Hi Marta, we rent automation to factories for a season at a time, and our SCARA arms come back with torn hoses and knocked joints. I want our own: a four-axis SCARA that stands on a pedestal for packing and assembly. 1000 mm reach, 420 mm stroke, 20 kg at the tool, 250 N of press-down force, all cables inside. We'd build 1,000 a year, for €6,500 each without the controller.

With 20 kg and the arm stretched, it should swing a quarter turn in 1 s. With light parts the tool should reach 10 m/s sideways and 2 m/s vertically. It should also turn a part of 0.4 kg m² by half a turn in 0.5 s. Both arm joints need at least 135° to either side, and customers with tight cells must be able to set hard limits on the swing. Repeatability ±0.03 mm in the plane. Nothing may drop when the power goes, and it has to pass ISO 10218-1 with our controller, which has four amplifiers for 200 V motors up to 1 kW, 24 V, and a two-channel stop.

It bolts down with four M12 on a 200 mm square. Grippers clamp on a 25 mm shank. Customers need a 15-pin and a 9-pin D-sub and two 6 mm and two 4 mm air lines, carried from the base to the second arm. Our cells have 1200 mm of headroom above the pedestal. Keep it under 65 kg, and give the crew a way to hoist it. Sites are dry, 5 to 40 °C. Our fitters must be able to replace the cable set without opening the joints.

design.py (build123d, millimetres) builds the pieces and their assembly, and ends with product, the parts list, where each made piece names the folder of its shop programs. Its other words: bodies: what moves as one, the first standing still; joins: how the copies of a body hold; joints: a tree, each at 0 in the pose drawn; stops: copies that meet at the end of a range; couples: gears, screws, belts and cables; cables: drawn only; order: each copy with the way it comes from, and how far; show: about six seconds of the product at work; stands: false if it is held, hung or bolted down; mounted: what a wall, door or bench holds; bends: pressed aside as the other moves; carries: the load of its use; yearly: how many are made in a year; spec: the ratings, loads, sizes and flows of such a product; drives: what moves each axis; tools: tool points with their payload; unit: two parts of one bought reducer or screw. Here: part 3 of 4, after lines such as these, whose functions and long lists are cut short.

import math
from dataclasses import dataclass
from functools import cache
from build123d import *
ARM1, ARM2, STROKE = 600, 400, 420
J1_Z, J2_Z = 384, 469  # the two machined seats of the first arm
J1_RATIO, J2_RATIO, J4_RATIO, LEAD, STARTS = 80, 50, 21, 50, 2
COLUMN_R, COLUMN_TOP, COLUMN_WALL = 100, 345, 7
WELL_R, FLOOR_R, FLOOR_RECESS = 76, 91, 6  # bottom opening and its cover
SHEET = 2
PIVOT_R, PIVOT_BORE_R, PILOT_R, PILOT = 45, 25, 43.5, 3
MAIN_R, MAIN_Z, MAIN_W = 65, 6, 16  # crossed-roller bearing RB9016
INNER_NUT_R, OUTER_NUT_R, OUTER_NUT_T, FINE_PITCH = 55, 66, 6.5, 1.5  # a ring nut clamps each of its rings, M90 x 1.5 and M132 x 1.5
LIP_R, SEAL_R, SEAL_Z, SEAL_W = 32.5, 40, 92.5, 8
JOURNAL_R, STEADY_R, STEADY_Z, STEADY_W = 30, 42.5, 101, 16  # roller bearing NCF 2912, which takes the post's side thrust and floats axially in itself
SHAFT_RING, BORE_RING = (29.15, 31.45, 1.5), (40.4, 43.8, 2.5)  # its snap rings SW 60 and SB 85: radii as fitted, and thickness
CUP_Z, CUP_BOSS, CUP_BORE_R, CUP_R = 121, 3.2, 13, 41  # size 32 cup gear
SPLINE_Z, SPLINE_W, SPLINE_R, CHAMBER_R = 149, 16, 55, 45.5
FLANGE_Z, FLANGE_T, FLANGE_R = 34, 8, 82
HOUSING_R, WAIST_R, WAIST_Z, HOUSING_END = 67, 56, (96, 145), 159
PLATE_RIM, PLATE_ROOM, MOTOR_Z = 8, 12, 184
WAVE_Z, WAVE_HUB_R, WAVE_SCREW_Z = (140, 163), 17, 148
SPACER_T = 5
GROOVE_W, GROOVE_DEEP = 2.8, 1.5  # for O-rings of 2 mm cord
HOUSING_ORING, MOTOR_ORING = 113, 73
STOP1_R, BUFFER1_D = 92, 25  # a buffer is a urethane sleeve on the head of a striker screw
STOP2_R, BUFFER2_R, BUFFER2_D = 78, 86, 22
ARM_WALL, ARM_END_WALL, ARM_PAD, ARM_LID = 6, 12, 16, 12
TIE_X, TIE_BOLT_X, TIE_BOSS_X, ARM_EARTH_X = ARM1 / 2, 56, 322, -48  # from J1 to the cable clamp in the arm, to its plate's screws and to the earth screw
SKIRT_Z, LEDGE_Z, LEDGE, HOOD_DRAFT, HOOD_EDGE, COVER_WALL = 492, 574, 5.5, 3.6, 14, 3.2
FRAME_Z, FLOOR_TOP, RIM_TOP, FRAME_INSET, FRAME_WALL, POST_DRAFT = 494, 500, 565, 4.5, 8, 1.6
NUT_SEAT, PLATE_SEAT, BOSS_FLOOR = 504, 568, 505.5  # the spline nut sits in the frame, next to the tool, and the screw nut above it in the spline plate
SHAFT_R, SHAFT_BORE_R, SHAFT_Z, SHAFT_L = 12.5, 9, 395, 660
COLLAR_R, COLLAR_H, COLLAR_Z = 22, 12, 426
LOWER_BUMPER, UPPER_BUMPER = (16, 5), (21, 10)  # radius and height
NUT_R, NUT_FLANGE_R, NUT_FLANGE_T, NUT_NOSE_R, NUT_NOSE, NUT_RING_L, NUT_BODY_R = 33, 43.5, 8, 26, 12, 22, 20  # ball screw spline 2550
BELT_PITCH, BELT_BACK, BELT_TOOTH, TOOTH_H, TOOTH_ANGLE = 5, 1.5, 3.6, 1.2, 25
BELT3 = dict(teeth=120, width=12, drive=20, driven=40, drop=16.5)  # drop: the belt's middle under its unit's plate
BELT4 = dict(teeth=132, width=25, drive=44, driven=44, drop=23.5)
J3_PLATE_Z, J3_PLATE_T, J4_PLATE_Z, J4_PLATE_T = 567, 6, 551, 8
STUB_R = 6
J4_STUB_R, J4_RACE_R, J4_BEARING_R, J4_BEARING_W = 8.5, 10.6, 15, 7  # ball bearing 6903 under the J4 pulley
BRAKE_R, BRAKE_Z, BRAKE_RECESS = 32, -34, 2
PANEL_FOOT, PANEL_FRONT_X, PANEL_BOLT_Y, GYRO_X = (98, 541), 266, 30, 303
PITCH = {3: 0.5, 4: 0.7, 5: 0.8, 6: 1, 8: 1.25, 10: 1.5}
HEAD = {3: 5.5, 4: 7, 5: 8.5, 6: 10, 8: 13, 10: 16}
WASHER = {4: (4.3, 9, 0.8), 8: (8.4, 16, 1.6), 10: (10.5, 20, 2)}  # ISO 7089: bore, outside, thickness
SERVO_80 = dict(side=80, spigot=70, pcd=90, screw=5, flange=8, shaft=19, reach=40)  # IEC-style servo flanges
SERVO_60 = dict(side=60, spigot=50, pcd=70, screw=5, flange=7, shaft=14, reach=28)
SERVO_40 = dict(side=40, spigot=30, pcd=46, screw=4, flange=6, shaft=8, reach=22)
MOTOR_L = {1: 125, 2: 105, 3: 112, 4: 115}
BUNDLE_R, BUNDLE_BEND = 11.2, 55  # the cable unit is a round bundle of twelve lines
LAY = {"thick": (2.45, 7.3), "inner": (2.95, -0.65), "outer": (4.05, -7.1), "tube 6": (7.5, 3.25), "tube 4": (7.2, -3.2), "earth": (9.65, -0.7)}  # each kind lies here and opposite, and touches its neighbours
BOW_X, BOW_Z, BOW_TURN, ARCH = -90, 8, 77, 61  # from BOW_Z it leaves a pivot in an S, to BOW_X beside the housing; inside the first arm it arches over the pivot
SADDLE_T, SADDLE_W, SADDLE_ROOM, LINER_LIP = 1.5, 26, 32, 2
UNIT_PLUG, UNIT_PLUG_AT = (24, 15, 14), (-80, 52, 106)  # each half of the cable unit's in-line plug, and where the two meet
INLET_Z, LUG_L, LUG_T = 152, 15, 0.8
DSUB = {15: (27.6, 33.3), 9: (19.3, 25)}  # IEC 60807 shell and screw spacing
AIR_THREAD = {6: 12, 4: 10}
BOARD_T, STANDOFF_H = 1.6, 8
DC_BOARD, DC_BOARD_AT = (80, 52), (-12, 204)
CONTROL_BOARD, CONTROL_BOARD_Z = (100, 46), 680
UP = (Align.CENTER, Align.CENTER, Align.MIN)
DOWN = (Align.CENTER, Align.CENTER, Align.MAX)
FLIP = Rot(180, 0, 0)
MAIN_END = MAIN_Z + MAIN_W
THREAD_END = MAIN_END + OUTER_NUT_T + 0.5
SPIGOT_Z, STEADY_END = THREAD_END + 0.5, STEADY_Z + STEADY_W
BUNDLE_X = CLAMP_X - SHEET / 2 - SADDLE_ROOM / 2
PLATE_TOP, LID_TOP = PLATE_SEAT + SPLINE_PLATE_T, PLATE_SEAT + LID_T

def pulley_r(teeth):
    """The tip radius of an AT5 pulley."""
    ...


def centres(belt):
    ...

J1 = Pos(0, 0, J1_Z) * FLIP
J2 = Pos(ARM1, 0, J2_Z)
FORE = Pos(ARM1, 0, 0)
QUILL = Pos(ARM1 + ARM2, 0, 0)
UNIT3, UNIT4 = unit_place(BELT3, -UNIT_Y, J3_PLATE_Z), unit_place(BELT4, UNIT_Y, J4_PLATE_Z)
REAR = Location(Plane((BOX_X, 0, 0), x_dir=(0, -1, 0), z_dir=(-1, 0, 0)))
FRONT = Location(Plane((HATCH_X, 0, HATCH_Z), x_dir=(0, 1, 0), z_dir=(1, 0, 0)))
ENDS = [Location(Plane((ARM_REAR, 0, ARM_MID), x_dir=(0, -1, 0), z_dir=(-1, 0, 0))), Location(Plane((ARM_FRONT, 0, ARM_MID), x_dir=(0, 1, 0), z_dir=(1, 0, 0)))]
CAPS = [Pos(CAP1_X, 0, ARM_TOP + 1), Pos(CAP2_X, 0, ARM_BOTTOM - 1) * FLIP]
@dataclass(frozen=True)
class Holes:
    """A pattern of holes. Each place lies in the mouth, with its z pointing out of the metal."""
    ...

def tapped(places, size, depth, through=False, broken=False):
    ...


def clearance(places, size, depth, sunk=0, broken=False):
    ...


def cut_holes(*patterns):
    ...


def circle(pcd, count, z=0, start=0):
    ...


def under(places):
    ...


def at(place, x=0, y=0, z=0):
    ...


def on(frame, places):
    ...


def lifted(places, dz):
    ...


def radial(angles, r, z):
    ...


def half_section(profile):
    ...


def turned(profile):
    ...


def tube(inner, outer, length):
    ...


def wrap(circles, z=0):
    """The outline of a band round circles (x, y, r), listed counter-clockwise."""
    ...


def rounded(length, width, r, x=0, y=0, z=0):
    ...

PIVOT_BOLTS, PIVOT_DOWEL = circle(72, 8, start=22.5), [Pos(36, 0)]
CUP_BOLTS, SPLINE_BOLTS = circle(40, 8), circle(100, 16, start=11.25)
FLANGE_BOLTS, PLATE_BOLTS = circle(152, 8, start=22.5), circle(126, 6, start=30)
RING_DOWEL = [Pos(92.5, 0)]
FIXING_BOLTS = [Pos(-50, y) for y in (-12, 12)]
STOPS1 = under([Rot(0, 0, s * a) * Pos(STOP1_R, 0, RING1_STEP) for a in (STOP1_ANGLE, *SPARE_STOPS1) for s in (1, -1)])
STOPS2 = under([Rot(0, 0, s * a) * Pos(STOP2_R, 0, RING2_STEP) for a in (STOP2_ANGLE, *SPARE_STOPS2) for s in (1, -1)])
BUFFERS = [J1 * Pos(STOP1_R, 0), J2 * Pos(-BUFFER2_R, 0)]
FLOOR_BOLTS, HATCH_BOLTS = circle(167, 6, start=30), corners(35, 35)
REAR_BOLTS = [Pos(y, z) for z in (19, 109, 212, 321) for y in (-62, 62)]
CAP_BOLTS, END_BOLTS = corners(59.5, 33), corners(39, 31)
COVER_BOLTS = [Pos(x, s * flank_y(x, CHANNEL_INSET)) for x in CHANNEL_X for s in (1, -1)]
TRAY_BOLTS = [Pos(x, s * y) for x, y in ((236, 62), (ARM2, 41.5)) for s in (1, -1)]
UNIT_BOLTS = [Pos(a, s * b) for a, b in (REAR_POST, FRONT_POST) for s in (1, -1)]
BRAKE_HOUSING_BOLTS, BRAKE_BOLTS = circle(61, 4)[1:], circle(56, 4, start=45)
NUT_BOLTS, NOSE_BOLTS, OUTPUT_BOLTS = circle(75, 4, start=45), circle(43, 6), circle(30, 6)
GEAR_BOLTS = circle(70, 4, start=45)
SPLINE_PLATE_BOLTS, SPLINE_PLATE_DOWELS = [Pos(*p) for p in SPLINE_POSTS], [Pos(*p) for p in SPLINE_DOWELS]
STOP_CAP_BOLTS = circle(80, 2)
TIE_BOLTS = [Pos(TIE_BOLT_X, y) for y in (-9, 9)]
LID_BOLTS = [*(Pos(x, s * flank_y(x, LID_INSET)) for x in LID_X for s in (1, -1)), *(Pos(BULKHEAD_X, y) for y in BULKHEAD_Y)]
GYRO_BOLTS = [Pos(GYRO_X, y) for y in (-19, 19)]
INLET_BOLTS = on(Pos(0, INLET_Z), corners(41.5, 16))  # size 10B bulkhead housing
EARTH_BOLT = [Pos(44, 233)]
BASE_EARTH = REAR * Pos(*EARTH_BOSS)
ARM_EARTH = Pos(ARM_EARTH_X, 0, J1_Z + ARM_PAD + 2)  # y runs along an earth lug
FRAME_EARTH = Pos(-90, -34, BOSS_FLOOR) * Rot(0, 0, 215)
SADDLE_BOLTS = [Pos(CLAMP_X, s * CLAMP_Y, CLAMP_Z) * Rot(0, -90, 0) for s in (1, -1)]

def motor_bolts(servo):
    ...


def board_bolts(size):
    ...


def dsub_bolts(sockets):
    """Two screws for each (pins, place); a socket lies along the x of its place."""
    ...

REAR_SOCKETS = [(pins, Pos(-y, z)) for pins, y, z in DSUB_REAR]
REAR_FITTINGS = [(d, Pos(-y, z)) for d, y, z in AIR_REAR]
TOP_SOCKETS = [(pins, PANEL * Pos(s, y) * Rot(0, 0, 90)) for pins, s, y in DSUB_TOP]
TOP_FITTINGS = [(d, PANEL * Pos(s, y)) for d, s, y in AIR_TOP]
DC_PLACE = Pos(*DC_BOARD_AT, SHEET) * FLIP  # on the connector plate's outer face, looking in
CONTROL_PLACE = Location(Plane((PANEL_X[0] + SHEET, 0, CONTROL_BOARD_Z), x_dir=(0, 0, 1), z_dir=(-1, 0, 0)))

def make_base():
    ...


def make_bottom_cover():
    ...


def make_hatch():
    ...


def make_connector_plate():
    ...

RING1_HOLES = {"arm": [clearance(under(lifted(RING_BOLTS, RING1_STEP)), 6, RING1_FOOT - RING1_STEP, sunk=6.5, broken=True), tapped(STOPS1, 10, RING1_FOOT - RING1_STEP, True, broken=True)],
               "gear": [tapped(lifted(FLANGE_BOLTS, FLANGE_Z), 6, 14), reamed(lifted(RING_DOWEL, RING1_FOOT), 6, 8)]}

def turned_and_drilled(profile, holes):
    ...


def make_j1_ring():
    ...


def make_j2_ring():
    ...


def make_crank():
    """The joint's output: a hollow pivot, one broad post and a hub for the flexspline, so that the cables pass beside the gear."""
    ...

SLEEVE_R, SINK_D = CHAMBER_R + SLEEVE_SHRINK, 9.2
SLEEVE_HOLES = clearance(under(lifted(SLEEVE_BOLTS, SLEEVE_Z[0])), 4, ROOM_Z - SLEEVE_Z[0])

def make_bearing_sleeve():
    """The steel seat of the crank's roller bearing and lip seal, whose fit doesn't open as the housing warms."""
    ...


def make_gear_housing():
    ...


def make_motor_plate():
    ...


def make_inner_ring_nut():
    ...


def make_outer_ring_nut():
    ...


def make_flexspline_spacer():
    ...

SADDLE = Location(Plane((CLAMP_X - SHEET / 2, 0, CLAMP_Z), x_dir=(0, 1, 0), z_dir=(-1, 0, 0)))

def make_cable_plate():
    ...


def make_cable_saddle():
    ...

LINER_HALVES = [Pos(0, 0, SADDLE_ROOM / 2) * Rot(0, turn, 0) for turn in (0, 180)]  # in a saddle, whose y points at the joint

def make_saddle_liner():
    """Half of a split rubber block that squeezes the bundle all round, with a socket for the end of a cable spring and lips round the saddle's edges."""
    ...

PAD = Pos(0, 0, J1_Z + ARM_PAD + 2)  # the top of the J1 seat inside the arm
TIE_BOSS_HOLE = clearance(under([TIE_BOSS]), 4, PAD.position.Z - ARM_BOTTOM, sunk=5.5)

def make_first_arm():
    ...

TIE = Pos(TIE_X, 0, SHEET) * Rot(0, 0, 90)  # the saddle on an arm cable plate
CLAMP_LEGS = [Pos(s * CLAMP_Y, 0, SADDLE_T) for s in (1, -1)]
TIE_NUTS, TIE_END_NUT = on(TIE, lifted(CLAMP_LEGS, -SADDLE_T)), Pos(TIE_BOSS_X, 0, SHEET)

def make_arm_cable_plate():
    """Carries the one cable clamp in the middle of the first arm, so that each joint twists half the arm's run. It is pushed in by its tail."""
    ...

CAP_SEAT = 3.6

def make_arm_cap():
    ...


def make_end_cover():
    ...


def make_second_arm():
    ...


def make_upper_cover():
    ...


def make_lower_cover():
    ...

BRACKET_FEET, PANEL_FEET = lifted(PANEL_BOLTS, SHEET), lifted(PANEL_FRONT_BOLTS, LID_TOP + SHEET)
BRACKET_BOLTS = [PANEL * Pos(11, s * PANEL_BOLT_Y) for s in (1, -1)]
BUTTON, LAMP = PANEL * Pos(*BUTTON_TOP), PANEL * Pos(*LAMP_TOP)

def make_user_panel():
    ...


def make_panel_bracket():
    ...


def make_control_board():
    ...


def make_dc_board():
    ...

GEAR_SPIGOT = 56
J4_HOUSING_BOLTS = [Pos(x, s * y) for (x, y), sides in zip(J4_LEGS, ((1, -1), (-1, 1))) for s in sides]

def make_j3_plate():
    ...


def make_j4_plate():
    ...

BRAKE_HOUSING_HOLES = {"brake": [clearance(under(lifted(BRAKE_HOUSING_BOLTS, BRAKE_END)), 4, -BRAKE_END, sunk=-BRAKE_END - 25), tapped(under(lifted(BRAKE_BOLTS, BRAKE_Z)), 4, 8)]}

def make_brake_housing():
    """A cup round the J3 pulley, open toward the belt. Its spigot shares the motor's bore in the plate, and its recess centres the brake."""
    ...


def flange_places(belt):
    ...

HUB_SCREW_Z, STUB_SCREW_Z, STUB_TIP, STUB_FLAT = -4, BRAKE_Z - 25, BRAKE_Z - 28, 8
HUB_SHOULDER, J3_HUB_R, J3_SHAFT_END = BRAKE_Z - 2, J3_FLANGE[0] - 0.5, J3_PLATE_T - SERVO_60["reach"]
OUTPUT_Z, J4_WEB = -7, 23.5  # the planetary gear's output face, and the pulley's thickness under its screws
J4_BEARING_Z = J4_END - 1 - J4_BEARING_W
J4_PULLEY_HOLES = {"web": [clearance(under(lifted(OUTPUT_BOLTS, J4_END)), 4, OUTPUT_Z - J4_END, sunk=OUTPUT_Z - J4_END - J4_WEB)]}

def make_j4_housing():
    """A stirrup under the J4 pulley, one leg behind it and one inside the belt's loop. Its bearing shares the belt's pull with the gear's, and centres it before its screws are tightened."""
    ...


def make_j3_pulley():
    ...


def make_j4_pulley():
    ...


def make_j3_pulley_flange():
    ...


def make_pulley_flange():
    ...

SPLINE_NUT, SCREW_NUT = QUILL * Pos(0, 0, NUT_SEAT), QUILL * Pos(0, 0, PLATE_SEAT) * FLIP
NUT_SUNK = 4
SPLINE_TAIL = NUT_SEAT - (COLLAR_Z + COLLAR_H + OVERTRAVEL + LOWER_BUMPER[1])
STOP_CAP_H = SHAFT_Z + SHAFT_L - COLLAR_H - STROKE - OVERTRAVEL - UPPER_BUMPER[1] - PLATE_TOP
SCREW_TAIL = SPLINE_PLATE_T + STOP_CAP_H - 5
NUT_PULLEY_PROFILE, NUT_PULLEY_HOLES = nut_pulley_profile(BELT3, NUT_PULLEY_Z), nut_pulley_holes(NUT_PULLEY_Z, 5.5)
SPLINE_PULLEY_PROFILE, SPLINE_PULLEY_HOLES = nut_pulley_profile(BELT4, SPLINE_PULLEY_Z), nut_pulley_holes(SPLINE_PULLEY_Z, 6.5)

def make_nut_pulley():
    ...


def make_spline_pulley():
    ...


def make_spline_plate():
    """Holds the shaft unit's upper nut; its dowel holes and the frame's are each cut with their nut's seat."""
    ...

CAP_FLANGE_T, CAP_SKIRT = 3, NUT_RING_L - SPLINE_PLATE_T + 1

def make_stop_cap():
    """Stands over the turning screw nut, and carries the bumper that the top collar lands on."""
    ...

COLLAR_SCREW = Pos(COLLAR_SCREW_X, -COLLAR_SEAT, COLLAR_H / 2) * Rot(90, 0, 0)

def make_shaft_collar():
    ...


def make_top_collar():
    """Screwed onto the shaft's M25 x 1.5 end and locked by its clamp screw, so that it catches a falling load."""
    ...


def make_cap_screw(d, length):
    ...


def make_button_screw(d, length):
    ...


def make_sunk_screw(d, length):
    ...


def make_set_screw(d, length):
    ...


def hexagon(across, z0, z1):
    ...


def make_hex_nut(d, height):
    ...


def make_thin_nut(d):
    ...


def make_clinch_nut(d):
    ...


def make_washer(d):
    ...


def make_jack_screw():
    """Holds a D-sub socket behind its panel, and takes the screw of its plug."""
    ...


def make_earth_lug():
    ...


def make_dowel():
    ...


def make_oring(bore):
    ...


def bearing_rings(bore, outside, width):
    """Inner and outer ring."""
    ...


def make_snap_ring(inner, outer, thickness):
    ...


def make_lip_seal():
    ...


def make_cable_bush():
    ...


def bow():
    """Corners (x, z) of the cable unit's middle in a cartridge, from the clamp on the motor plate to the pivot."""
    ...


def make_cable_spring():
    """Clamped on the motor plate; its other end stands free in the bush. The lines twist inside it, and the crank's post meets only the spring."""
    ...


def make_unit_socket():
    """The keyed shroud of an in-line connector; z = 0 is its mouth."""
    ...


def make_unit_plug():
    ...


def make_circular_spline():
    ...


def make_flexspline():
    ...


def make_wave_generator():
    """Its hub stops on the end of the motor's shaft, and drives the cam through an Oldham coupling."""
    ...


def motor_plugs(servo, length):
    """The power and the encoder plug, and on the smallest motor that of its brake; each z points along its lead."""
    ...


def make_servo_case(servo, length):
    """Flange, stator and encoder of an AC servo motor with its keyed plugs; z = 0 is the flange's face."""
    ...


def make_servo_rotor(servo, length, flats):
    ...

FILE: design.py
GEAR_FLANGE, GEAR_L = 10, 46  # planetary gear, size 14
GEAR_MOTOR_TAPS = [tapped(lifted(motor_bolts(SERVO_40), GEAR_L), 4, 8)]
OUTPUT_TAPS = [tapped(under(lifted(OUTPUT_BOLTS, OUTPUT_Z - J4_PLATE_T)), 4, 7.5)]


def gear_inside(gap):
    """Outlines of the carrier and of the sun shaft."""
    return [(20 + gap, -6 - gap), (23 + gap, -6 - gap), (23 + gap, 18 + gap)], [(10 + gap, 30 - gap), (13 + gap, 30 - gap), (13 + gap, 38 + gap), (10 + gap, 38 + gap), (10 + gap, GEAR_L - 4)]

def make_gear_case():
    carrier, sun = gear_inside(0.04)
    with BuildPart() as case:
        extrude(rounded(60, 60, 4), amount=GEAR_FLANGE)
        extrude(rounded(42, 42, 3, z=GEAR_L - 14), amount=14)
        with Locations((0, 0, -J4_PLATE_T)):
            Cylinder(GEAR_SPIGOT / 2, GEAR_L - 14 + J4_PLATE_T, align=UP)
        revolve(half_section([(0, -20), (20.04, -20), *carrier, (10.04, carrier[-1][1]), *sun, (15.02, GEAR_L - 4), (15.02, GEAR_L), (0, GEAR_L)]), Axis.Z, mode=Mode.SUBTRACT)
        cut_holes(clearance(lifted(GEAR_BOLTS, GEAR_FLANGE), 5, GEAR_FLANGE), *GEAR_MOTOR_TAPS)
    return case.part


def make_gear_output():
    face = OUTPUT_Z - J4_PLATE_T
    return turned_and_drilled([(0, face + 4), (7, face + 4), (7, face, 0.3), (20, face, 0.3), *gear_inside(0)[0], (0, 18)], {"face": OUTPUT_TAPS})


def make_gear_input():
    return turned([(0, 18.5), (10, 18.5), *gear_inside(0)[1], (4, GEAR_L - 4, 0.3), (4, GEAR_L - 24), (0, GEAR_L - 24)])


def make_brake():
    """Spring-applied brake; z = 0 is its mounting face, and it hangs down."""
    profile = [(9.6, 0), (BRAKE_R, 0, 0.3), (BRAKE_R, -5), (23.5, -5), (23.5, -22, 1), (9.6, -22), (9.6, -10.2), (21, -10.2), (21, -6.8), (9.6, -6.8)]
    return turned_and_drilled(profile, {"flange": [clearance(under(lifted(BRAKE_BOLTS, -5)), 4, 5)]})


HUB_TAPS = [tapped(radial((0, 90), 9.5, STUB_SCREW_Z - BRAKE_Z), 3, 4.5, True)]


def make_brake_hub():
    top, end = HUB_SHOULDER - BRAKE_Z, STUB_TIP - BRAKE_Z
    return turned_and_drilled([(STUB_R, top, 0.3), (9.5, top), (9.5, -7), (20.5, -7), (20.5, -10), (9.5, -10), (9.5, end), (STUB_R, end)], {"side": HUB_TAPS})


def nut_race(gap):
    return [(NUT_NOSE_R + gap, NUT_FLANGE_T), (NUT_NOSE_R + gap, -2 + gap), (NUT_NOSE_R + 3 + gap, -4), (NUT_NOSE_R + 3 + gap, -16), (NUT_NOSE_R + gap, -18 - gap), (NUT_NOSE_R + gap, -NUT_RING_L)]


def make_nut_ring():
    """The flanged outer ring in which a nut turns."""
    profile = [*nut_race(0.05), (NUT_R - 0.01, -NUT_RING_L, 0.5), (NUT_R - 0.01, 0), (NUT_FLANGE_R, 0, 0.3), (NUT_FLANGE_R, NUT_FLANGE_T, 0.3)]
    return turned_and_drilled(profile, {"flange": [clearance(lifted(NUT_BOLTS, NUT_FLANGE_T), 5, NUT_FLANGE_T, sunk=NUT_SUNK)]})


NOSE_TAPS = [tapped(lifted(NOSE_BOLTS, NUT_NOSE), 5, 8)]
BALL_TRACKS, TRACK_R, TRACK_BALL = 3, SHAFT_R + 0.6, 1.7


def make_nut(tail, tracks):
    with BuildPart() as nut:
        revolve(half_section([(SHAFT_R + 0.04, NUT_NOSE, 0.4), (NUT_NOSE_R, NUT_NOSE, 0.3), *nut_race(0), (NUT_BODY_R, -NUT_RING_L), (NUT_BODY_R, -tail, 0.5), (SHAFT_R + 0.04, -tail, 0.4)]), Axis.Z)
        if tracks:
            with Locations(*circle(2 * TRACK_R, BALL_TRACKS, 2 - tail, -90)):
                Cylinder(TRACK_BALL - 0.03, tail + NUT_NOSE - 4, align=UP)
        cut_holes(*NOSE_TAPS)
    return nut.part


def make_shaft():
    """Hollow shaft with a two-start helix and three straight ball tracks; the tool end is plain 25 h7 with a flat. All grooves run out through the top end, M25 x 1.5, by which it enters its nuts."""
    plain = COLLAR_Z + COLLAR_H - SHAFT_Z
    turns = math.ceil((SHAFT_L - plain) / LEAD)
    helix = Edge.make_helix(LEAD, LEAD, TRACK_R)
    groove = Solid.sweep(Face(Wire.make_circle(TRACK_BALL, Plane(helix @ 0, z_dir=(0, 1, 0)))), Wire([helix]), is_frenet=True)
    with BuildPart() as shaft:
        revolve(half_section([(SHAFT_BORE_R, 0, 0.5), (SHAFT_R, 0, 0.5), (SHAFT_R, SHAFT_L, 0.5), (SHAFT_BORE_R, SHAFT_L, 0.5)]), Axis.Z)
        for start in range(STARTS):
            with Locations(*[Pos(0, 0, plain + 3 + k * LEAD) for k in range(turns)]):
                add(groove, rotation=(0, 0, 50 + 360 * start / STARTS), mode=Mode.SUBTRACT)
        with Locations(*circle(2 * TRACK_R, BALL_TRACKS, plain, -90)):
            Cylinder(TRACK_BALL, SHAFT_L, align=UP, mode=Mode.SUBTRACT)
        with Locations((0, -SHAFT_R - 1, 0)):
            Box(20, 4, 25, align=UP, mode=Mode.SUBTRACT)
    return shaft.part


def make_belt(belt):
    """From a drive pulley at the origin to the shaft."""
    small, large, span = pulley_r(belt["drive"]), pulley_r(belt["driven"]), centres(belt)
    lean = math.degrees(math.asin((large - small) / span))
    with BuildPart() as band:
        with BuildSketch(Plane.XY.offset(-belt["width"] / 2)):
            add(wrap([(0, 0, small + BELT_BACK), (span, 0, large + BELT_BACK)]))
            add(wrap([(0, 0, small), (span, 0, large)]), mode=Mode.SUBTRACT)
            for start in (Rot(0, 0, -lean) * Pos(0, -small), Pos(span, 0) * Rot(0, 0, 180 + lean) * Pos(0, -large)):
                with Locations(*[start * Pos(x, -0.1) for x in range(3 * BELT_PITCH, int(span) - 3 * BELT_PITCH, BELT_PITCH)]):
                    Trapezoid(BELT_TOOTH + 0.1, TOOTH_H + 0.1, 90 - TOOTH_ANGLE, align=(Align.CENTER, Align.MIN))
        extrude(amount=belt["width"])
    return band.part


def make_bumper(size):
    return tube(SHAFT_R + 0.5, *size)


def make_buffer(screw, outside):
    """A sleeve that is stretched over the knurled head of a screw."""
    return tube(HEAD[screw] / 2 - 0.25, outside / 2, screw)


def make_gyro():
    with BuildPart() as gyro:
        extrude(rounded(22, 46, 3), amount=3)
        extrude(rounded(22, 26, 2), amount=12)
        with Locations((0, 0, 12)):
            Box(6, 12, 5, align=UP)
        cut_holes(clearance([Pos(0, p.position.Y, 3) for p in GYRO_BOLTS], 3, 3))
    return gyro.part


def make_inlet():
    """Size 10B bulkhead housing with its 42-pole insert."""
    with BuildPart() as inlet:
        extrude(rounded(93, 44, 4), amount=4)
        extrude(rounded(70, 44, 5), amount=30)
        extrude(rounded(62, 33, 3), amount=-12)
        extrude(rounded(63, 36, 3, z=14), amount=16, mode=Mode.SUBTRACT)
        with Locations((0, 0, 14)):
            with GridLocations(7.5, 5, 7, 6):
                Cylinder(0.8, 11, align=UP)
        cut_holes(clearance([Pos(p.position.X, p.position.Y - INLET_Z, 4) for p in INLET_BOLTS], 4, 4))
    return inlet.part


def make_inlet_latch():
    with BuildPart() as latch:
        extrude(rounded(74, 57, 4, z=12), amount=33)
        extrude(rounded(70, 44, 0.5, z=12), amount=33, mode=Mode.SUBTRACT)
        with Locations((0, 0, 41)):
            Box(80, 48, 5, align=UP, mode=Mode.SUBTRACT)
        with Locations((0, 0, 12)):
            Box(60, 60, 22, align=UP, mode=Mode.SUBTRACT)
    return latch.part


def make_dsub(pins):
    shell, spacing = DSUB[pins]
    with BuildPart() as socket:
        extrude(rounded(spacing + 6, 12.5, 1), amount=1)
        extrude(rounded(shell, 10.6, 2), amount=-8)
        with BuildSketch():
            Trapezoid(shell - 2.6, 8, 80)
        extrude(amount=7)
        with Locations(*[(2.77 * (k - (pins - 1) / 2) / 2, 1.42 * (1 if k % 2 else -1), 7) for k in range(pins)]):
            Cylinder(0.55, 3, align=DOWN, mode=Mode.SUBTRACT)
        cut_holes(Holes(lifted(dsub_bolts([(pins, Pos())]), 1), 3.1, 1))
    return socket.part


def make_air_fitting(d):
    """Push-in bulkhead union for a tube of diameter d."""
    thread = AIR_THREAD[d] / 2
    with BuildPart() as fitting:
        revolve(half_section([(0, -14), (thread, -14, 0.5), (thread, 13), (thread - 1.5, 13), (thread - 1.5, 15.5), (thread, 15.5), (thread, 17), (0, 17)]), Axis.Z)
        add(hexagon(2 * thread + 4, 0, 5))
        Cylinder(d / 2, 40, mode=Mode.SUBTRACT)
    return fitting.part


def make_lamp():
    return turned([(0, -22), (8, -22, 0.5), (8, 0), (15, 0), (14, 10), (12.5, 13), (11, 13), (11, 11), (12, 11), (12, 9), (0, 9)])


def make_lamp_lens():
    with BuildPart() as lens:
        with BuildSketch(Plane.XZ):
            with BuildLine():
                Polyline((0, 23), (0, 9), (12, 9), (12, 11), (11, 11), (11, 13), (12, 13))
                TangentArc((0, 23), (12, 13), tangent=(1, 0))
            make_face()
        revolve(axis=Axis.Z)
    return lens.part


def make_button():
    return turned([(0, -19), (6, -19, 0.5), (6, 0), (8, 0), (8, 4, 1), (4.5, 4), (4.5, 9, 0.8), (0, 9)])


# ================================================================ places
CARTRIDGES = (J1, J2)
SADDLES = [joint * SADDLE for joint in CARTRIDGES] + [PAD * TIE]
MOTOR1, MOTOR2 = J1 * Pos(0, 0, MOTOR_Z) * Rot(0, 0, -90), J2 * Pos(0, 0, MOTOR_Z) * Rot(0, 0, 90)
UNITS = (FORE * UNIT3, FORE * UNIT4)
MOTOR3 = UNITS[0] * Pos(0, 0, J3_PLATE_T) * Rot(0, 0, 180)
GEAR = UNITS[1] * Pos(0, 0, J4_PLATE_T)
MOTOR4 = GEAR * Pos(0, 0, GEAR_L) * Rot(0, 0, 180)
OUTSIDE, EARTH = REAR * Pos(0, 0, SHEET), REAR * EARTH_BOLT[0] * FLIP * Rot(0, 0, 90)
CAST_EARTHS = [ARM_EARTH, FORE * FRAME_EARTH, BASE_EARTH * Rot(0, 0, 180)]
STRIKERS = [place * Pos(0, 0, WASHER[d][2]) for place, d in zip(BUFFERS, (10, 8))]
COLLARS = [QUILL * Pos(0, 0, z) for z in (COLLAR_Z, SHAFT_Z + SHAFT_L - COLLAR_H)]
GYRO = FORE * Pos(GYRO_X, 0, LID_TOP)
DC, CONTROL = REAR * DC_PLACE * Pos(0, 0, STANDOFF_H), FORE * CONTROL_PLACE * Pos(0, 0, STANDOFF_H)
SOCKETS = [(pins, OUTSIDE * p) for pins, p in REAR_SOCKETS] + [(pins, FORE * p) for pins, p in TOP_SOCKETS]
DSUBS = [(pins, p * Pos(0, 0, -SHEET - 1)) for pins, p in SOCKETS]  # from inside, so that they come off with the cable unit
IN_LINE = Pos(*UNIT_PLUG_AT)
FITTINGS = [(d, OUTSIDE * p) for d, p in REAR_FITTINGS] + [(d, FORE * p) for d, p in TOP_FITTINGS]
DC_PLUGS = {"in": (-19, 19), "trunk": (-18, 6), "encoder 1": (20, 18)}  # keyed headers, in each board's own x and y
CONTROL_PLUGS = {"trunk": (18, 0), "encoder 2": (32, 17), "encoder 4": (16, 17), "brake 4": (-30, 17),
                 "button": (35, -17), "lamp": (25, -17), "gyro": (12, -17), "encoder 3": (-4, -17), "brake 3": (-30, -17)}
PLUG_H = 9


def both(places):
    """The same places in the J1 and in the J2 cartridge."""
    return [joint * p for joint in CARTRIDGES for p in places]


def of_size(size, pairs):
    return [place for key, place in pairs if key == size]


def placed(places, part):
    return [p * part for p in places]


if __name__ == "__main__":
    main_inner, main_outer = bearing_rings(PIVOT_R, MAIN_R, MAIN_W)
    steady_inner, steady_outer = bearing_rings(JOURNAL_R, STEADY_R, STEADY_W)
    pulley_inner, pulley_outer = tube(J4_STUB_R, J4_RACE_R, J4_BEARING_W), tube(J4_RACE_R + 0.05, J4_BEARING_R, J4_BEARING_W)
    circular_spline, flexspline, wave_generator = make_circular_spline(), make_flexspline(), make_wave_generator()
    nut_ring, standoff = make_nut_ring(), tube(1.5, 2.1, STANDOFF_H)
    assembly = Compound(children=[
        Pos() * make_base(),  # Base-1
        Pos(0, 0, FLOOR_RECESS - SHEET) * make_bottom_cover(),  # Bottom cover-1
        *placed(under(lifted(FLOOR_BOLTS, FLOOR_RECESS - SHEET)), make_button_screw(4, 8)),  # Bottom screw
        FRONT * make_hatch(),  # Hatch-1
        *placed(on(FRONT, lifted(HATCH_BOLTS, SHEET)), make_button_screw(4, 8)),  # Hatch screw
        REAR * make_connector_plate(),  # Connector plate-1
        *placed(on(OUTSIDE, REAR_BOLTS), make_cap_screw(4, 8)),  # Connector plate screw
        OUTSIDE * EARTH_BOLT[0] * make_cap_screw(4, 10),  # Earth stud-1
        *placed([EARTH, *CAST_EARTHS], tube(2.15, 4, LUG_T)),  # Earth lock washer
        *placed(lifted([EARTH, *CAST_EARTHS], LUG_T), make_earth_lug()),  # Earth lug
        *placed(lifted(CAST_EARTHS, 2 * LUG_T), make_cap_screw(4, 8)),  # Earth screw
        EARTH * Pos(0, 0, 2 * LUG_T) * make_hex_nut(4, 3.2),  # Earth nut-1
        OUTSIDE * Pos(0, INLET_Z) * make_inlet(),  # Main connector-1
        OUTSIDE * Pos(0, INLET_Z) * make_inlet_latch(),  # Connector latch-1
        *placed(on(OUTSIDE, lifted(INLET_BOLTS, 4)), make_cap_screw(4, 10)),  # Main connector screw
        *placed(on(REAR, under(INLET_BOLTS)), make_clinch_nut(4)),  # Connector plate nut
        DC * make_dc_board(),  # DC-DC board-1
        CONTROL * make_control_board(),  # Control board-1
        *placed(lifted(on(DC, board_bolts(DC_BOARD)) + on(CONTROL, board_bolts(CONTROL_BOARD)), -STANDOFF_H), standoff),  # Standoff
        *placed(lifted(on(DC, board_bolts(DC_BOARD)) + on(CONTROL, board_bolts(CONTROL_BOARD)), BOARD_T), make_button_screw(3, 8)),  # Board screw
        J1 * make_j1_ring(),  # J1 ring-1
        *placed(on(J1, RING1_HOLES["arm"][0].seats), make_cap_screw(6, 30)),  # J1 ring screw
        *placed(lifted(RING_DOWEL, COLUMN_TOP - 7.5) + both(lifted(PIVOT_DOWEL, -PILOT - 6.5)) + on(QUILL, lifted(SPLINE_PLATE_DOWELS, PLATE_SEAT - 7.5)), make_dowel()),  # Dowel
        *placed(on(J1, STOPS1[:2]), make_washer(10)),  # J1 stop washer
        *placed(on(J1, lifted(STOPS1[:2], WASHER[10][2])), make_cap_screw(10, 20)),  # J1 stop bolt
        *placed(on(J1, lifted(FLANGE_BOLTS, FLANGE_Z + FLANGE_T)), make_cap_screw(6, 20)),  # J1 housing screw
        *placed(CARTRIDGES, make_gear_housing()),  # Gear housing
        *placed(CARTRIDGES, make_bearing_sleeve()),  # Bearing sleeve
        *placed(both(lifted(SLEEVE_HOLES.places, 4.48 - SINK_D / 2)), make_sunk_screw(4, 12)),  # Sleeve screw
        *placed(CARTRIDGES, make_crank()),  # Crank
        *placed(both([Pos(0, 0, MAIN_Z)]), main_inner),  # Main bearing inner ring
        *placed(both([Pos(0, 0, MAIN_Z)]), main_outer),  # Main bearing outer ring
        *placed(CARTRIDGES, make_inner_ring_nut()),  # Inner ring nut
        *placed(CARTRIDGES, make_outer_ring_nut()),  # Outer ring nut
        *placed(both([Pos(0, 0, STEADY_Z)]), steady_inner),  # Crank bearing inner ring
        *placed(both([Pos(0, 0, STEADY_Z)]), steady_outer),  # Crank bearing outer ring
        *placed(both([Pos(0, 0, STEADY_END)]), make_snap_ring(*SHAFT_RING)),  # Crank snap ring
        *placed(both([Pos(0, 0, STEADY_END)]), make_snap_ring(*BORE_RING)),  # Sleeve snap ring
        *placed(both([Pos(0, 0, SEAL_Z)]), make_lip_seal()),  # Lip seal
        J1 * circular_spline,  # J1 circular spline-1
        J2 * circular_spline,  # J2 circular spline-1
        J1 * flexspline,  # J1 flexspline-1
        J2 * flexspline,  # J2 flexspline-1
        MOTOR1 * Pos(0, 0, -MOTOR_Z) * wave_generator,  # J1 wave generator-1
        MOTOR2 * Pos(0, 0, -MOTOR_Z) * wave_generator,  # J2 wave generator-1
        *placed([motor * p for motor in (MOTOR1, MOTOR2) for p in radial((0, 90), SERVO_80["shaft"] / 2 + 7, WAVE_SCREW_Z - MOTOR_Z)], make_set_screw(5, 8)),  # Wave generator set screw
        *placed(both(lifted(SPLINE_BOLTS, SPLINE_Z + SPLINE_W)), make_cap_screw(5, 25)),  # Circular spline screw
        *placed(both([Pos(0, 0, CUP_Z + CUP_BOSS)]), make_flexspline_spacer()),  # Flexspline spacer
        *placed(both(lifted(CUP_BOLTS, CUP_Z + CUP_BOSS + SPACER_T)), make_cap_screw(8, 20)),  # Flexspline screw
        *placed(both([Pos(0, 0, HOUSING_END - GROOVE_DEEP / 2)]), make_oring(HOUSING_ORING)),  # Housing O-ring
        *placed(both([Pos(0, 0, MOTOR_Z - GROOVE_DEEP / 2)]), make_oring(MOTOR_ORING)),  # Motor O-ring
        *placed(CARTRIDGES, make_motor_plate()),  # Motor plate
        *placed(both(lifted(PLATE_BOLTS, HOUSING_END + PLATE_RIM)), make_cap_screw(4, 16)),  # Motor plate screw
        MOTOR1 * make_servo_case(SERVO_80, MOTOR_L[1]),  # J1 motor-1
        MOTOR1 * make_servo_rotor(SERVO_80, MOTOR_L[1], 14),  # J1 rotor-1
        MOTOR2 * make_servo_case(SERVO_80, MOTOR_L[2]),  # J2 motor-1
        MOTOR2 * make_servo_rotor(SERVO_80, MOTOR_L[2], 14),  # J2 rotor-1
        *placed(both(lifted(motor_bolts(SERVO_80), MOTOR_Z + SERVO_80["flange"])), make_cap_screw(5, 16)),  # Joint motor screw
        *placed(CARTRIDGES, make_cable_plate()),  # Cable plate
        *placed(both(under(lifted(SADDLE_BOLTS, -SHEET / 2))), make_clinch_nut(4)),  # Cable plate nut
        *placed(both(lifted(FIXING_BOLTS, MOTOR_Z + SHEET)), make_cap_screw(4, 8)),  # Cable plate screw
        *placed(SADDLES, make_cable_saddle()),  # Cable saddle
        *placed([saddle * half for saddle in SADDLES for half in LINER_HALVES], make_saddle_liner()),  # Saddle liner
        *placed(CARTRIDGES, make_cable_spring()),  # Cable spring
        IN_LINE * make_unit_socket(),  # Power socket-1
        IN_LINE * make_unit_plug(),  # Power plug-1
        *placed([saddle * p for saddle in SADDLES for p in CLAMP_LEGS], make_cap_screw(4, 6)),  # Saddle screw
        Pos() * make_first_arm(),  # First arm-1
        *placed(both(under(lifted(PIVOT_BOLTS, -ARM_PAD))), make_cap_screw(8, 30)),  # Arm bolt
        *placed(both(under([Pos(0, 0, -ARM_PAD)])), make_cable_bush()),  # Cable bush
        PAD * make_arm_cable_plate(),  # Arm cable plate-1
        *placed(on(PAD, [*under(lifted(TIE_NUTS, -SHEET)), TIE_END_NUT]), make_clinch_nut(4)),  # Arm cable plate nut
        *placed(on(PAD, lifted(TIE_BOLTS, SHEET)), make_cap_screw(4, 8)),  # Arm cable plate screw
        TIE_BOSS_HOLE.seats[0] * make_cap_screw(4, 16),  # Arm clamp screw-1
        BUFFERS[0] * make_washer(10),  # J1 striker washer-1
        STRIKERS[0] * make_cap_screw(10, 20),  # J1 striker-1
        STRIKERS[0] * make_buffer(10, BUFFER1_D),  # J1 buffer-1
        BUFFERS[1] * make_washer(8),  # J2 striker washer-1
        STRIKERS[1] * make_cap_screw(8, 16),  # J2 striker-1
        STRIKERS[1] * make_buffer(8, BUFFER2_D),  # J2 buffer-1
        *placed(CAPS, make_arm_cap()),  # Arm cap
        *placed([cap * p for cap in CAPS for p in lifted(CAP_BOLTS, CAP_SEAT)], make_cap_screw(4, 10)),  # Cap screw
        *placed(ENDS, make_end_cover()),  # End cover
        *placed([end * p for end in ENDS for p in lifted(END_BOLTS, SHEET)], make_button_screw(4, 8)),  # End cover screw
        J2 * make_j2_ring(),  # J2 ring-1
        *placed(on(J2, STOPS2[:2]), make_cap_screw(8, 12)),  # J2 stop bolt
        *placed(on(J2, lifted(FLANGE_BOLTS, FLANGE_Z + FLANGE_T)), make_cap_screw(6, 30)),  # J2 housing screw
        FORE * make_second_arm(),  # Second arm-1
        SPLINE_NUT * nut_ring,  # Spline nut ring-1
        SPLINE_NUT * make_nut(SPLINE_TAIL, True),  # Spline nut-1
        *placed(on(SPLINE_NUT, lifted(NUT_BOLTS, NUT_FLANGE_T - NUT_SUNK)), make_cap_screw(5, 14)),  # Spline nut screw
        SPLINE_NUT * make_spline_pulley(),  # Spline pulley-1
        *placed(on(SPLINE_NUT, SPLINE_PULLEY_HOLES["top"][0].seats), make_cap_screw(5, 25)),  # Spline pulley screw
        SPLINE_NUT * Pos(0, 0, -SPLINE_TAIL - LOWER_BUMPER[1]) * make_bumper(LOWER_BUMPER),  # Bumper-1
        SCREW_NUT * nut_ring,  # Screw nut ring-1
        SCREW_NUT * make_nut(SCREW_TAIL, False),  # Screw nut-1
        *placed(on(SCREW_NUT, lifted(NUT_BOLTS, NUT_FLANGE_T - NUT_SUNK)), make_cap_screw(5, 12)),  # Screw nut screw
        SCREW_NUT * make_nut_pulley(),  # Nut pulley-1
        *placed(on(SCREW_NUT, NUT_PULLEY_HOLES["top"][0].seats), make_cap_screw(5, 14)),  # Nut pulley screw
        QUILL * Pos(0, 0, PLATE_SEAT) * make_spline_plate(),  # Spline plate-1
        *placed(on(QUILL, lifted(SPLINE_PLATE_BOLTS, PLATE_TOP)), make_cap_screw(5, 20)),  # Spline plate screw
        *placed(on(FORE, lifted(LID_BOLTS, LID_TOP)), make_cap_screw(5, 16)),  # Spline plate rear screw
        QUILL * Pos(0, 0, PLATE_TOP) * make_stop_cap(),  # Stop cap-1
        *placed(on(QUILL, lifted(STOP_CAP_BOLTS, PLATE_TOP + CAP_FLANGE_T)), make_cap_screw(4, 10)),  # Stop cap screw
        QUILL * Pos(0, 0, PLATE_TOP + STOP_CAP_H) * make_bumper(UPPER_BUMPER),  # Top bumper-1
        QUILL * Pos(0, 0, SHAFT_Z) * make_shaft(),  # Shaft-1
        COLLARS[0] * make_shaft_collar(),  # Shaft collar-1
        COLLARS[1] * make_top_collar(),  # Top collar-1
        *placed([collar * COLLAR_SCREW for collar in COLLARS], make_cap_screw(4, 16)),  # Collar screw
        UNITS[0] * Pos(0, 0, -BELT3["drop"]) * make_belt(BELT3),  # J3 belt-1
        UNITS[1] * Pos(0, 0, -BELT4["drop"]) * make_belt(BELT4),  # J4 belt-1
        UNITS[0] * make_j3_plate(),  # J3 plate-1
        *placed(on(UNITS[0], lifted(UNIT_BOLTS[:2], J3_PLATE_T)), make_cap_screw(5, 20)),  # J3 rear screw
        *placed(on(UNITS[0], lifted(UNIT_BOLTS[2:], J3_PLATE_T)), make_cap_screw(5, 14)),  # J3 front screw
        MOTOR3 * make_servo_case(SERVO_60, MOTOR_L[3]),  # J3 motor-1
        MOTOR3 * Rot(0, 0, 180) * make_servo_rotor(SERVO_60, MOTOR_L[3], 24),  # J3 rotor-1
        *placed(on(MOTOR3, lifted(motor_bolts(SERVO_60), SERVO_60["flange"])), make_cap_screw(5, 12)),  # J3 motor screw
        UNITS[0] * make_j3_pulley(),  # J3 pulley-1
        *placed(on(UNITS[0], radial((0, 90), SERVO_60["shaft"] / 2 + 5, HUB_SCREW_Z)), make_set_screw(5, 6)),  # J3 pulley set screw
        *placed(on(UNITS[0], flange_places(BELT3)), make_j3_pulley_flange()),  # J3 pulley flange
        UNITS[0] * make_brake_housing(),  # Brake housing-1
        *placed(on(UNITS[0], BRAKE_HOUSING_HOLES["brake"][0].seats), make_cap_screw(4, 30)),  # Brake housing screw
        UNITS[0] * Pos(0, 0, BRAKE_Z) * make_brake(),  # Brake-1
        UNITS[0] * Pos(0, 0, BRAKE_Z) * make_brake_hub(),  # Brake hub-1
        *placed(on(UNITS[0], under(lifted(BRAKE_BOLTS, BRAKE_Z - 5))), make_cap_screw(4, 12)),  # Brake screw
        *placed(on(UNITS[0], radial((0, 90), STUB_R + 3.5, STUB_SCREW_Z)), make_set_screw(3, 4)),  # Brake hub set screw
        UNITS[1] * make_j4_plate(),  # J4 plate-1
        *placed(on(UNITS[1], lifted(UNIT_BOLTS, J4_PLATE_T)), make_washer(4)),  # J4 unit washer
        *placed(on(UNITS[1], lifted(UNIT_BOLTS, J4_PLATE_T + WASHER[4][2])), make_cap_screw(4, 16)),  # J4 unit screw
        GEAR * make_gear_case(),  # J4 gear case-1
        GEAR * make_gear_output(),  # J4 gear output-1
        GEAR * make_gear_input(),  # J4 gear input-1
        *placed(on(GEAR, lifted(GEAR_BOLTS, GEAR_FLANGE)), make_cap_screw(5, 18)),  # J4 gear screw
        MOTOR4 * make_servo_case(SERVO_40, MOTOR_L[4]),  # J4 motor-1
        MOTOR4 * make_servo_rotor(SERVO_40, MOTOR_L[4], 0),  # J4 rotor-1
        *placed(on(MOTOR4, lifted(motor_bolts(SERVO_40), SERVO_40["flange"])), make_cap_screw(4, 12)),  # J4 motor screw
        UNITS[1] * make_j4_pulley(),  # J4 pulley-1
        *placed(on(UNITS[1], J4_PULLEY_HOLES["web"][0].seats), make_cap_screw(4, 30)),  # J4 pulley screw

        *placed(on(UNITS[1], flange_places(BELT4)), make_pulley_flange()),  # Pulley flange
        UNITS[1] * Pos(0, 0, J4_BEARING_Z) * pulley_inner,  # J4 bearing inner ring-1
        UNITS[1] * Pos(0, 0, J4_BEARING_Z) * pulley_outer,  # J4 bearing outer ring-1
        UNITS[1] * make_j4_housing(),  # J4 housing-1
        *placed(on(UNITS[1], lifted(J4_HOUSING_BOLTS, J4_PLATE_T)), make_cap_screw(4, 16)),  # J4 housing screw
        GYRO * make_gyro(),  # Gyro-1
        *placed(on(FORE, lifted(GYRO_BOLTS, LID_TOP + 3)), make_button_screw(3, 8)),  # Gyro screw
        FORE * make_user_panel(),  # User panel-1
        FORE * make_panel_bracket(),  # Panel bracket-1
        *placed(on(FORE, BRACKET_FEET + PANEL_FEET), make_cap_screw(4, 8)),  # Panel foot screw
        *placed(on(FORE, BRACKET_BOLTS), make_cap_screw(4, 8)),  # Panel screw
        *placed(on(FORE, under(lifted(BRACKET_BOLTS, -2 * SHEET))), make_clinch_nut(4)),  # Bracket nut
        *placed(of_size(15, DSUBS), make_dsub(15)),  # D-sub 15
        *placed(of_size(9, DSUBS), make_dsub(9)),  # D-sub 9
        *placed(dsub_bolts(SOCKETS), make_jack_screw()),  # Jack screw
        *placed([p * Rot(0, 0, 90) for p in under(dsub_bolts(DSUBS))], make_hex_nut(3, 2.4)),  # Jack screw nut
        *placed(of_size(6, FITTINGS), make_air_fitting(6)),  # Air fitting 6
        *placed(of_size(4, FITTINGS), make_air_fitting(4)),  # Air fitting 4
        *placed(under(lifted(of_size(6, FITTINGS), -SHEET)), make_thin_nut(AIR_THREAD[6])),  # Fitting nut M12
        *placed(under(lifted(of_size(4, FITTINGS), -SHEET)), make_thin_nut(AIR_THREAD[4])),  # Fitting nut M10
        FORE * LAMP * make_lamp(),  # Lamp-1
        FORE * LAMP * make_lamp_lens(),  # Lamp lens-1
        FORE * LAMP * Pos(0, 0, -SHEET) * FLIP * Rot(0, 0, 90) * make_thin_nut(16),  # Lamp nut-1
        FORE * BUTTON * make_button(),  # Brake release button-1
        FORE * BUTTON * Pos(0, 0, -SHEET) * FLIP * make_thin_nut(12),  # Button nut-1
        FORE * make_upper_cover(),  # Upper cover-1
        *placed(on(FORE, lifted(COVER_BOLTS, LEDGE_Z)), make_cap_screw(4, 16)),  # Upper cover screw
        FORE * make_lower_cover(),  # Lower cover-1
        *placed(on(FORE, under(lifted(TRAY_BOLTS, FRAME_Z - 3))), make_cap_screw(4, 10)),  # Lower cover screw
    ])


# ================================================================ cables
def cable(d, finish, body, start, *route):
    """From one terminal to another, whose z point along their leads. A body's name holds for the corners after it; a corner is rounded to more than three diameters, or to its fourth number."""
    *route, end = route
    stops = []
    for item in (at(start), at(start, z=4 * d), *route, at(end, z=4 * d), at(end)):
        if isinstance(item, str):
            body = item
        else:
            x, y, z, r = (*item, 3.4 * d)[:4]
            stops.append((body, Vector(x, y, z), r))
    ways = [(b[1] - a[1]).normalized() for a, b in zip(stops, stops[1:])]
    through = [(*stops[0][:2], ways[0])]
    for (body, corner, r), a, b in zip(stops[1:], ways, ways[1:]):
        back = r * math.tan(math.radians(a.get_angle(b)) / 2)
        through += [(body, corner - a * back, a), (body, corner + b * back, b)] if back > 0.5 else [(body, corner, a)]
    through.append((*stops[-1][:2], ways[-1]))
    return {"d": d, "finish": finish, "through": [[body, [round(v, 2) for v in p], [round(v, 4) for v in way]] for body, p, way in through]}


TIE_Z, EARTH_TURN_X = PAD.position.Z + SHEET + SADDLE_ROOM / 2, TIE_X + 45
ARM_RUN = [(0, J1_Z + ARCH), (70, J1_Z + ARCH), (140, TIE_Z), (ARM1 - 140, TIE_Z), (ARM1 - 70, J2_Z - ARCH), (ARM1, J2_Z - ARCH)]
SPINE = [*(("base", Vector(x, J1_Z - z)) for x, z in bow()), *(("first arm", Vector(p)) for p in ARM_RUN), *(("second arm", Vector(ARM1 + x, J2_Z + z)) for x, z in bow()[::-1])]


def lane(kind, side, low, high=None):
    """One line of the cable unit, from the height low in the base to the height high in the tail, or only through the clamp in the arm."""
    off, y = (side * v for v in LAY[kind])
    points = [Vector(BUNDLE_X, 0), *(p for _, p in SPINE), Vector(ARM1 + BUNDLE_X, SHAFT_L + SHAFT_Z)]
    ways = [(b - a).normalized() for a, b in zip(points, points[1:])]
    route = [(BUNDLE_X - off, y, low)]
    for (body, p), a, b in zip(SPINE if high else SPINE[:len(SPINE) // 2], ways, ways[1:]):
        corner = p + Vector(-(a + b).Y, (a + b).X) * (off / (1 + a.dot(b)))
        route += [body, (corner.X, y, corner.Y, BUNDLE_BEND - math.copysign(1, a.cross(b).Z) * off)]
    route.insert(len(SPINE) + 1, (TIE_X, y, TIE_Z + off))
    return [*route, (ARM1 + BUNDLE_X - off, y, high) if high else (EARTH_TURN_X, y, TIE_Z + off)]


def fore(*points):
    return [(ARM1 + x, y, z) for x, y, z in points]


def inlet(y, dz):
    return OUTSIDE * Pos(-y, INLET_Z + dz, -12) * FLIP


def in_line(side, x, y):
    """A lead of the in-line connector: of its socket (1) or its plug (-1)."""
    return IN_LINE * Pos(x, y, side * UNIT_PLUG[2]) * Rot(90 - 90 * side, 0, 0)


def behind(places, depth):
    return under(lifted(places, -depth))


def board_plugs(board, spots):
    return {name: board * Pos(*spot, BOARD_T + PLUG_H) for name, spot in spots.items()}


def sideways(plug, side):
    return plug * Pos(0, 10 * side, -7) * Rot(-90 * side, 0, 0)


PLUGS = {n: on(motor, motor_plugs(servo, MOTOR_L[n])) for n, motor, servo in ((1, MOTOR1, SERVO_80), (2, MOTOR2, SERVO_80), (3, MOTOR3, SERVO_60), (4, MOTOR4, SERVO_40))}
DC_PLUG, CONTROL_PLUG = board_plugs(DC, DC_PLUGS), board_plugs(CONTROL, CONTROL_PLUGS)
PLATE_LUG, ARM_LUG, FRAME_LUG, BASE_LUG = (p * Pos(0, LUG_L, LUG_T + 2) * Rot(-90, 0, 0) for p in (EARTH, *CAST_EARTHS))
USER_15, USER_9 = (behind(of_size(pins, DSUBS), 8) for pins in DSUB)  # each on the connector plate, then on the user panel
AIR_6, AIR_4 = (behind(of_size(d, FITTINGS), 14) for d in AIR_THREAD)
BRAKE_LEAD = UNITS[0] * Pos(-BRAKE_R, 0, BRAKE_Z - 2.5) * Rot(0, -90, 0)
GYRO_LEAD, BUTTON_LEAD, LAMP_LEAD = GYRO * Pos(0, 0, 17), FORE * BUTTON * FLIP * Pos(0, 0, 19), FORE * LAMP * FLIP * Pos(0, 0, 22)

# Supply rails, all from the controller's cabinet through the main connector:
#   motor power, 3 x 200 V PWM from four amplifiers: J1 4.2 A (13 peak), J2 3.5 A (11), J3 2.6 A (8), J4 1.4 A (4), each by its own 4 x 0.75 mm2 cable with earth
#   24 V 1.5 A, always on: the DC-DC board, and by the trunk the brake release button
#   5 V 1.5 A from the DC-DC board: four encoders and the gyro, each of which has its own RS-485 pair to the controller
#   two 24 V brake lines, 0.35 A and 0.3 A, and a 20 mA line for the lamp, which is lit while the motors are live
# Encoder 1 plugs into the DC-DC board; the trunk's eight pairs go on to the control board, and from there to encoders 2 to 4, gyro, brakes, lamp and button.
# Each brake line comes through both relays of the controller's two-channel stop circuit, which also takes the motor power away; nothing in the robot can hold a brake open but the button.
# On a stop the amplifiers short the windings of J1 and J2 through their dynamic brakes. They limit each motor's current and trip on overload.
# Four earth wires end in ring lugs on bare metal: on the connector plate's stud, in the base, in the first arm and in the second.
# The cable unit is made up and tested on a board, with its two springs. Every line ends in a plug, a D-sub, a lug or a push-in fitting; staggered, these pass the 45 mm bushes.
# Its three motor leads and two earth wires share one in-line plug in the base, where loops let the connector plate come away while wired.
# Its lines are rated for 360 degrees of twist a metre, and lie loose and greased for 570 mm from each motor plate to the middle of the first arm: 270 degrees a metre, in bends of 7.5 diameters or more.
# From 122 degrees on, the post's rounded edge swings the spring aside in the port, by 42 mm with the buffer crushed; it still bends no tighter than R50, and its free end stays in the bush.
CABLES = [
    cable(6, "orange rubber", "base", inlet(-26, 12), (-104, 34, 87), sideways(PLUGS[1][0], -1)),  # J1 motor
    cable(7, "black rubber", "base", inlet(10, -12), DC_PLUG["in"]),  # 24 V, brake lines and pairs in
    cable(3, "green rubber", "base", inlet(6, 14), (-122, -5, 231), PLATE_LUG),  # earth, connector plate
    cable(3, "green rubber", "base", inlet(28, -14), (-107, -29, 123), BASE_LUG),  # earth, base
    cable(4, "black rubber", "base", DC_PLUG["encoder 1"], (-95, -27, 131), sideways(PLUGS[1][1], -1)),  # encoder 1
    cable(6, "orange rubber", "base", inlet(27, 3), in_line(1, -8, 3)),  # J2 motor, to the socket
    cable(6, "orange rubber", "base", inlet(23, -8), in_line(1, 0, 3)),  # J3 motor, to the socket
    cable(6, "orange rubber", "base", inlet(27, 9), in_line(1, 8, 3)),  # J4 motor, to the socket
    cable(3, "green rubber", "base", inlet(28, -6), in_line(1, 4, -4)),  # earth, first arm, to the socket
    cable(3, "green rubber", "base", inlet(28, -10), in_line(1, -4, -4)),  # earth, second arm, to the socket
    cable(6, "orange rubber", "base", in_line(-1, -8, 3), (-99, 31, 34), *lane("inner", 1, 79, 714), sideways(PLUGS[2][0], 1)),  # J2 motor
    cable(6, "orange rubber", "base", in_line(-1, 0, 3), (-84, 28, 47), (-84, -7, 70), *lane("outer", 1, 165, 709), *fore((-54, -42, 709)), PLUGS[3][0]),  # J3 motor
    cable(6, "orange rubber", "base", in_line(-1, 8, 3), (-75, 29, 31), *lane("outer", -1, 66, 711), *fore((-18, 44, 699)), PLUGS[4][0]),  # J4 motor
    cable(3, "green rubber", "base", in_line(-1, 4, -4), (-66, 33, 37), (-62, 16, 50), *lane("earth", -1, 162), (EARTH_TURN_X, 15, 396), (EARTH_TURN_X, 50, 400), (ARM_EARTH_X, 50, 412), ARM_LUG),  # earth, first arm
    cable(3, "green rubber", "base", in_line(-1, -4, -4), (-91, 12, 37), *lane("earth", 1, 60, 695), *fore((-101, -17, 701), (-84, -56, 569)), FRAME_LUG),  # earth, second arm
    cable(7, "black rubber", "base", DC_PLUG["trunk"], (-37, 55, 147), (-83, 17, 111), *lane("thick", 1, 153, 714), *fore((-13, 78, 701)), CONTROL_PLUG["trunk"]),  # trunk
    cable(7, "grey rubber", "base", USER_15[0], (-69, -43, 85), (-37, -28, 115), *lane("thick", -1, 155, 705), *fore((-31, -44, 722), (113, -50, 714)), USER_15[1]),  # user lines, 15
    cable(6, "grey rubber", "base", USER_9[0], (-52, -61, 99), *lane("inner", -1, 149, 704), *fore((-14, -53, 745), (107, -56, 700)), USER_9[1]),  # user lines, 9
    cable(6, "blue plastic", "base", AIR_6[0], (-54, -7, 62), *lane("tube 6", -1, 164, 700), *fore((-15, -46, 733), (113, -42, 727)), AIR_6[2]),  # air
    cable(6, "white plastic", "base", AIR_6[1], (-82, 12, 56), *lane("tube 6", 1, 144, 716), *fore((-18, 48, 730), (110, 44, 721)), AIR_6[3]),  # air
    cable(4, "blue plastic", "base", AIR_4[0], (-98, 1, 53), (-100, -22, 61), *lane("tube 4", 1, 159, 706), *fore((-21, -41, 749), (113, -41, 733)), AIR_4[2]),  # air
    cable(4, "white plastic", "base", AIR_4[1], (-33, 38, 95), *lane("tube 4", -1, 161, 701), *fore((-6, 50, 759), (113, 42, 737)), AIR_4[3]),  # air
    cable(4, "black rubber", "second arm", CONTROL_PLUG["encoder 2"], *fore((42, 37, 734)), sideways(PLUGS[2][1], -1)),  # encoder 2
    cable(4, "black rubber", "second arm", CONTROL_PLUG["encoder 3"], *fore((81, -42, 672)), PLUGS[3][1]),  # encoder 3
    cable(4, "black rubber", "second arm", CONTROL_PLUG["encoder 4"], *fore((81, 42, 704)), PLUGS[4][1]),  # encoder 4
    cable(3, "black rubber", "second arm", CONTROL_PLUG["brake 3"], *fore((84, -23, 632), (104, -40, 577)), BRAKE_LEAD),  # J3 brake
    cable(3, "black rubber", "second arm", CONTROL_PLUG["brake 4"], *fore((84, 36, 649)), PLUGS[4][2]),  # J4 brake
    cable(3, "black rubber", "second arm", CONTROL_PLUG["gyro"], *fore((84, -40, 691), (240, -45, 692), (254, -42, 681)), GYRO_LEAD),  # gyro
    cable(3, "black rubber", "second arm", CONTROL_PLUG["button"], *fore((84, -36, 708), (111, -41, 712)), BUTTON_LEAD),  # brake release button
    cable(3, "black rubber", "second arm", CONTROL_PLUG["lamp"], *fore((84, -36, 701), (111, -41, 697)), LAMP_LEAD),  # lamp
]


# ================================================================ product
def copies(piece, count, batch=1):
    """The batch-th run of count copies: copies("Arm bolt", 8, 2) are Arm bolt-9 to Arm bolt-16."""
    return [f"{piece}-{k + 1}" for k in range(count * (batch - 1), count * batch)]


def made(material, finish, **more):
    return {"material": material, "finish": finish, **more}


def threads(patterns):
    return [{"male": False, "d": h.d, "pitch": PITCH[h.d], "from": list(p.position), "to": list(at(p, z=-h.depth))} for h in patterns for p in h.places]


def stud(d, pitch, length):
    return [{"male": True, "d": d, "pitch": pitch, "from": [0, 0, 0], "to": [0, 0, -length]}]


def fine_thread(male, r, z0, z1):
    return [{"male": male, "d": 2 * r, "pitch": FINE_PITCH, "from": [0, 0, z0], "to": [0, 0, z1]}]


def bought(name, finish, grams, material="steel", **more):
    return {"bought": name, "finish": finish, "material": material, "grams": grams, **more}


WHITE, BLUE = "#dcdcda", "#2323a6"
RING_THREAD = fine_thread(False, OUTER_NUT_R, MAIN_END + 0.5, THREAD_END)
MADE = {
    "Base": made("aluminium A356", f"{WHITE} paint"), "Bottom cover": made("steel DC01", f"{WHITE} paint"), "Hatch": made("steel DC01", f"{WHITE} paint"),
    "Connector plate": made("steel DC01", f"{WHITE} paint"), "J1 ring": made("steel C45", "chrome", threads=RING_THREAD), "J2 ring": made("steel C45", "chrome", threads=RING_THREAD),
    "Gear housing": made("aluminium A356", "aluminium"), "Crank": made("alloy steel 42CrMo4", "steel", threads=fine_thread(True, PIVOT_R, 0.3, MAIN_Z)),
    "Inner ring nut": made("steel C45", "blackened steel", threads=fine_thread(False, PIVOT_R, 0.5, MAIN_Z)),
    "Outer ring nut": made("steel C45", "blackened steel", threads=fine_thread(True, OUTER_NUT_R, MAIN_END + 1, MAIN_END + OUTER_NUT_T)),
    "Flexspline spacer": made("steel C45", "blackened steel"), "Motor plate": made("aluminium 6061-T6", "aluminium"), "Bearing sleeve": made("steel C45", "steel"), "Cable plate": made("steel DC01", "zinc steel"),
    "Cable saddle": made("steel DC01", "zinc steel"), "Arm cable plate": made("steel DC01", "zinc steel"), "First arm": made("aluminium A356", f"{WHITE} paint"), "Arm cap": made("aluminium A380", f"{WHITE} paint"),
    "End cover": made("steel DC01", f"{WHITE} paint"), "Second arm": made("aluminium A356", "dark grey paint"), "Nut pulley": made("aluminium 6061-T6", "aluminium"), "Spline pulley": made("aluminium 6061-T6", "aluminium"),
    "Spline plate": made("aluminium 6061-T6", "aluminium"), "Stop cap": made("aluminium 6061-T6", "aluminium"), "Shaft collar": made("steel C45", "chrome"),
    "Top collar": made("steel C45", "chrome", threads=fine_thread(False, SHAFT_R, 0, COLLAR_H)), "J3 plate": made("mild steel S235", "zinc steel"),
    "J3 pulley": made("steel C45", "blackened steel"), "J3 pulley flange": made("aluminium 6061-T6", "aluminium"), "J4 plate": made("aluminium 6061-T6", "aluminium"), "J4 pulley": made("aluminium 7075-T6", "aluminium"),
    "Pulley flange": made("aluminium 6061-T6", "aluminium"), "Brake housing": made("aluminium 6061-T6", "aluminium"),
    "User panel": made("steel DC01", f"{WHITE} paint"), "Panel bracket": made("steel DC01", "zinc steel"), "Upper cover": made("ABS", f"{WHITE} plastic"), "Lower cover": made("ABS", f"{BLUE} plastic"),
    "DC-DC board": made("FR4", "green plastic"), "Control board": made("FR4", "green plastic"), "Saddle liner": made("rubber NBR", "black rubber"), "J4 housing": made("aluminium 6061-T6", "aluminium"),
}
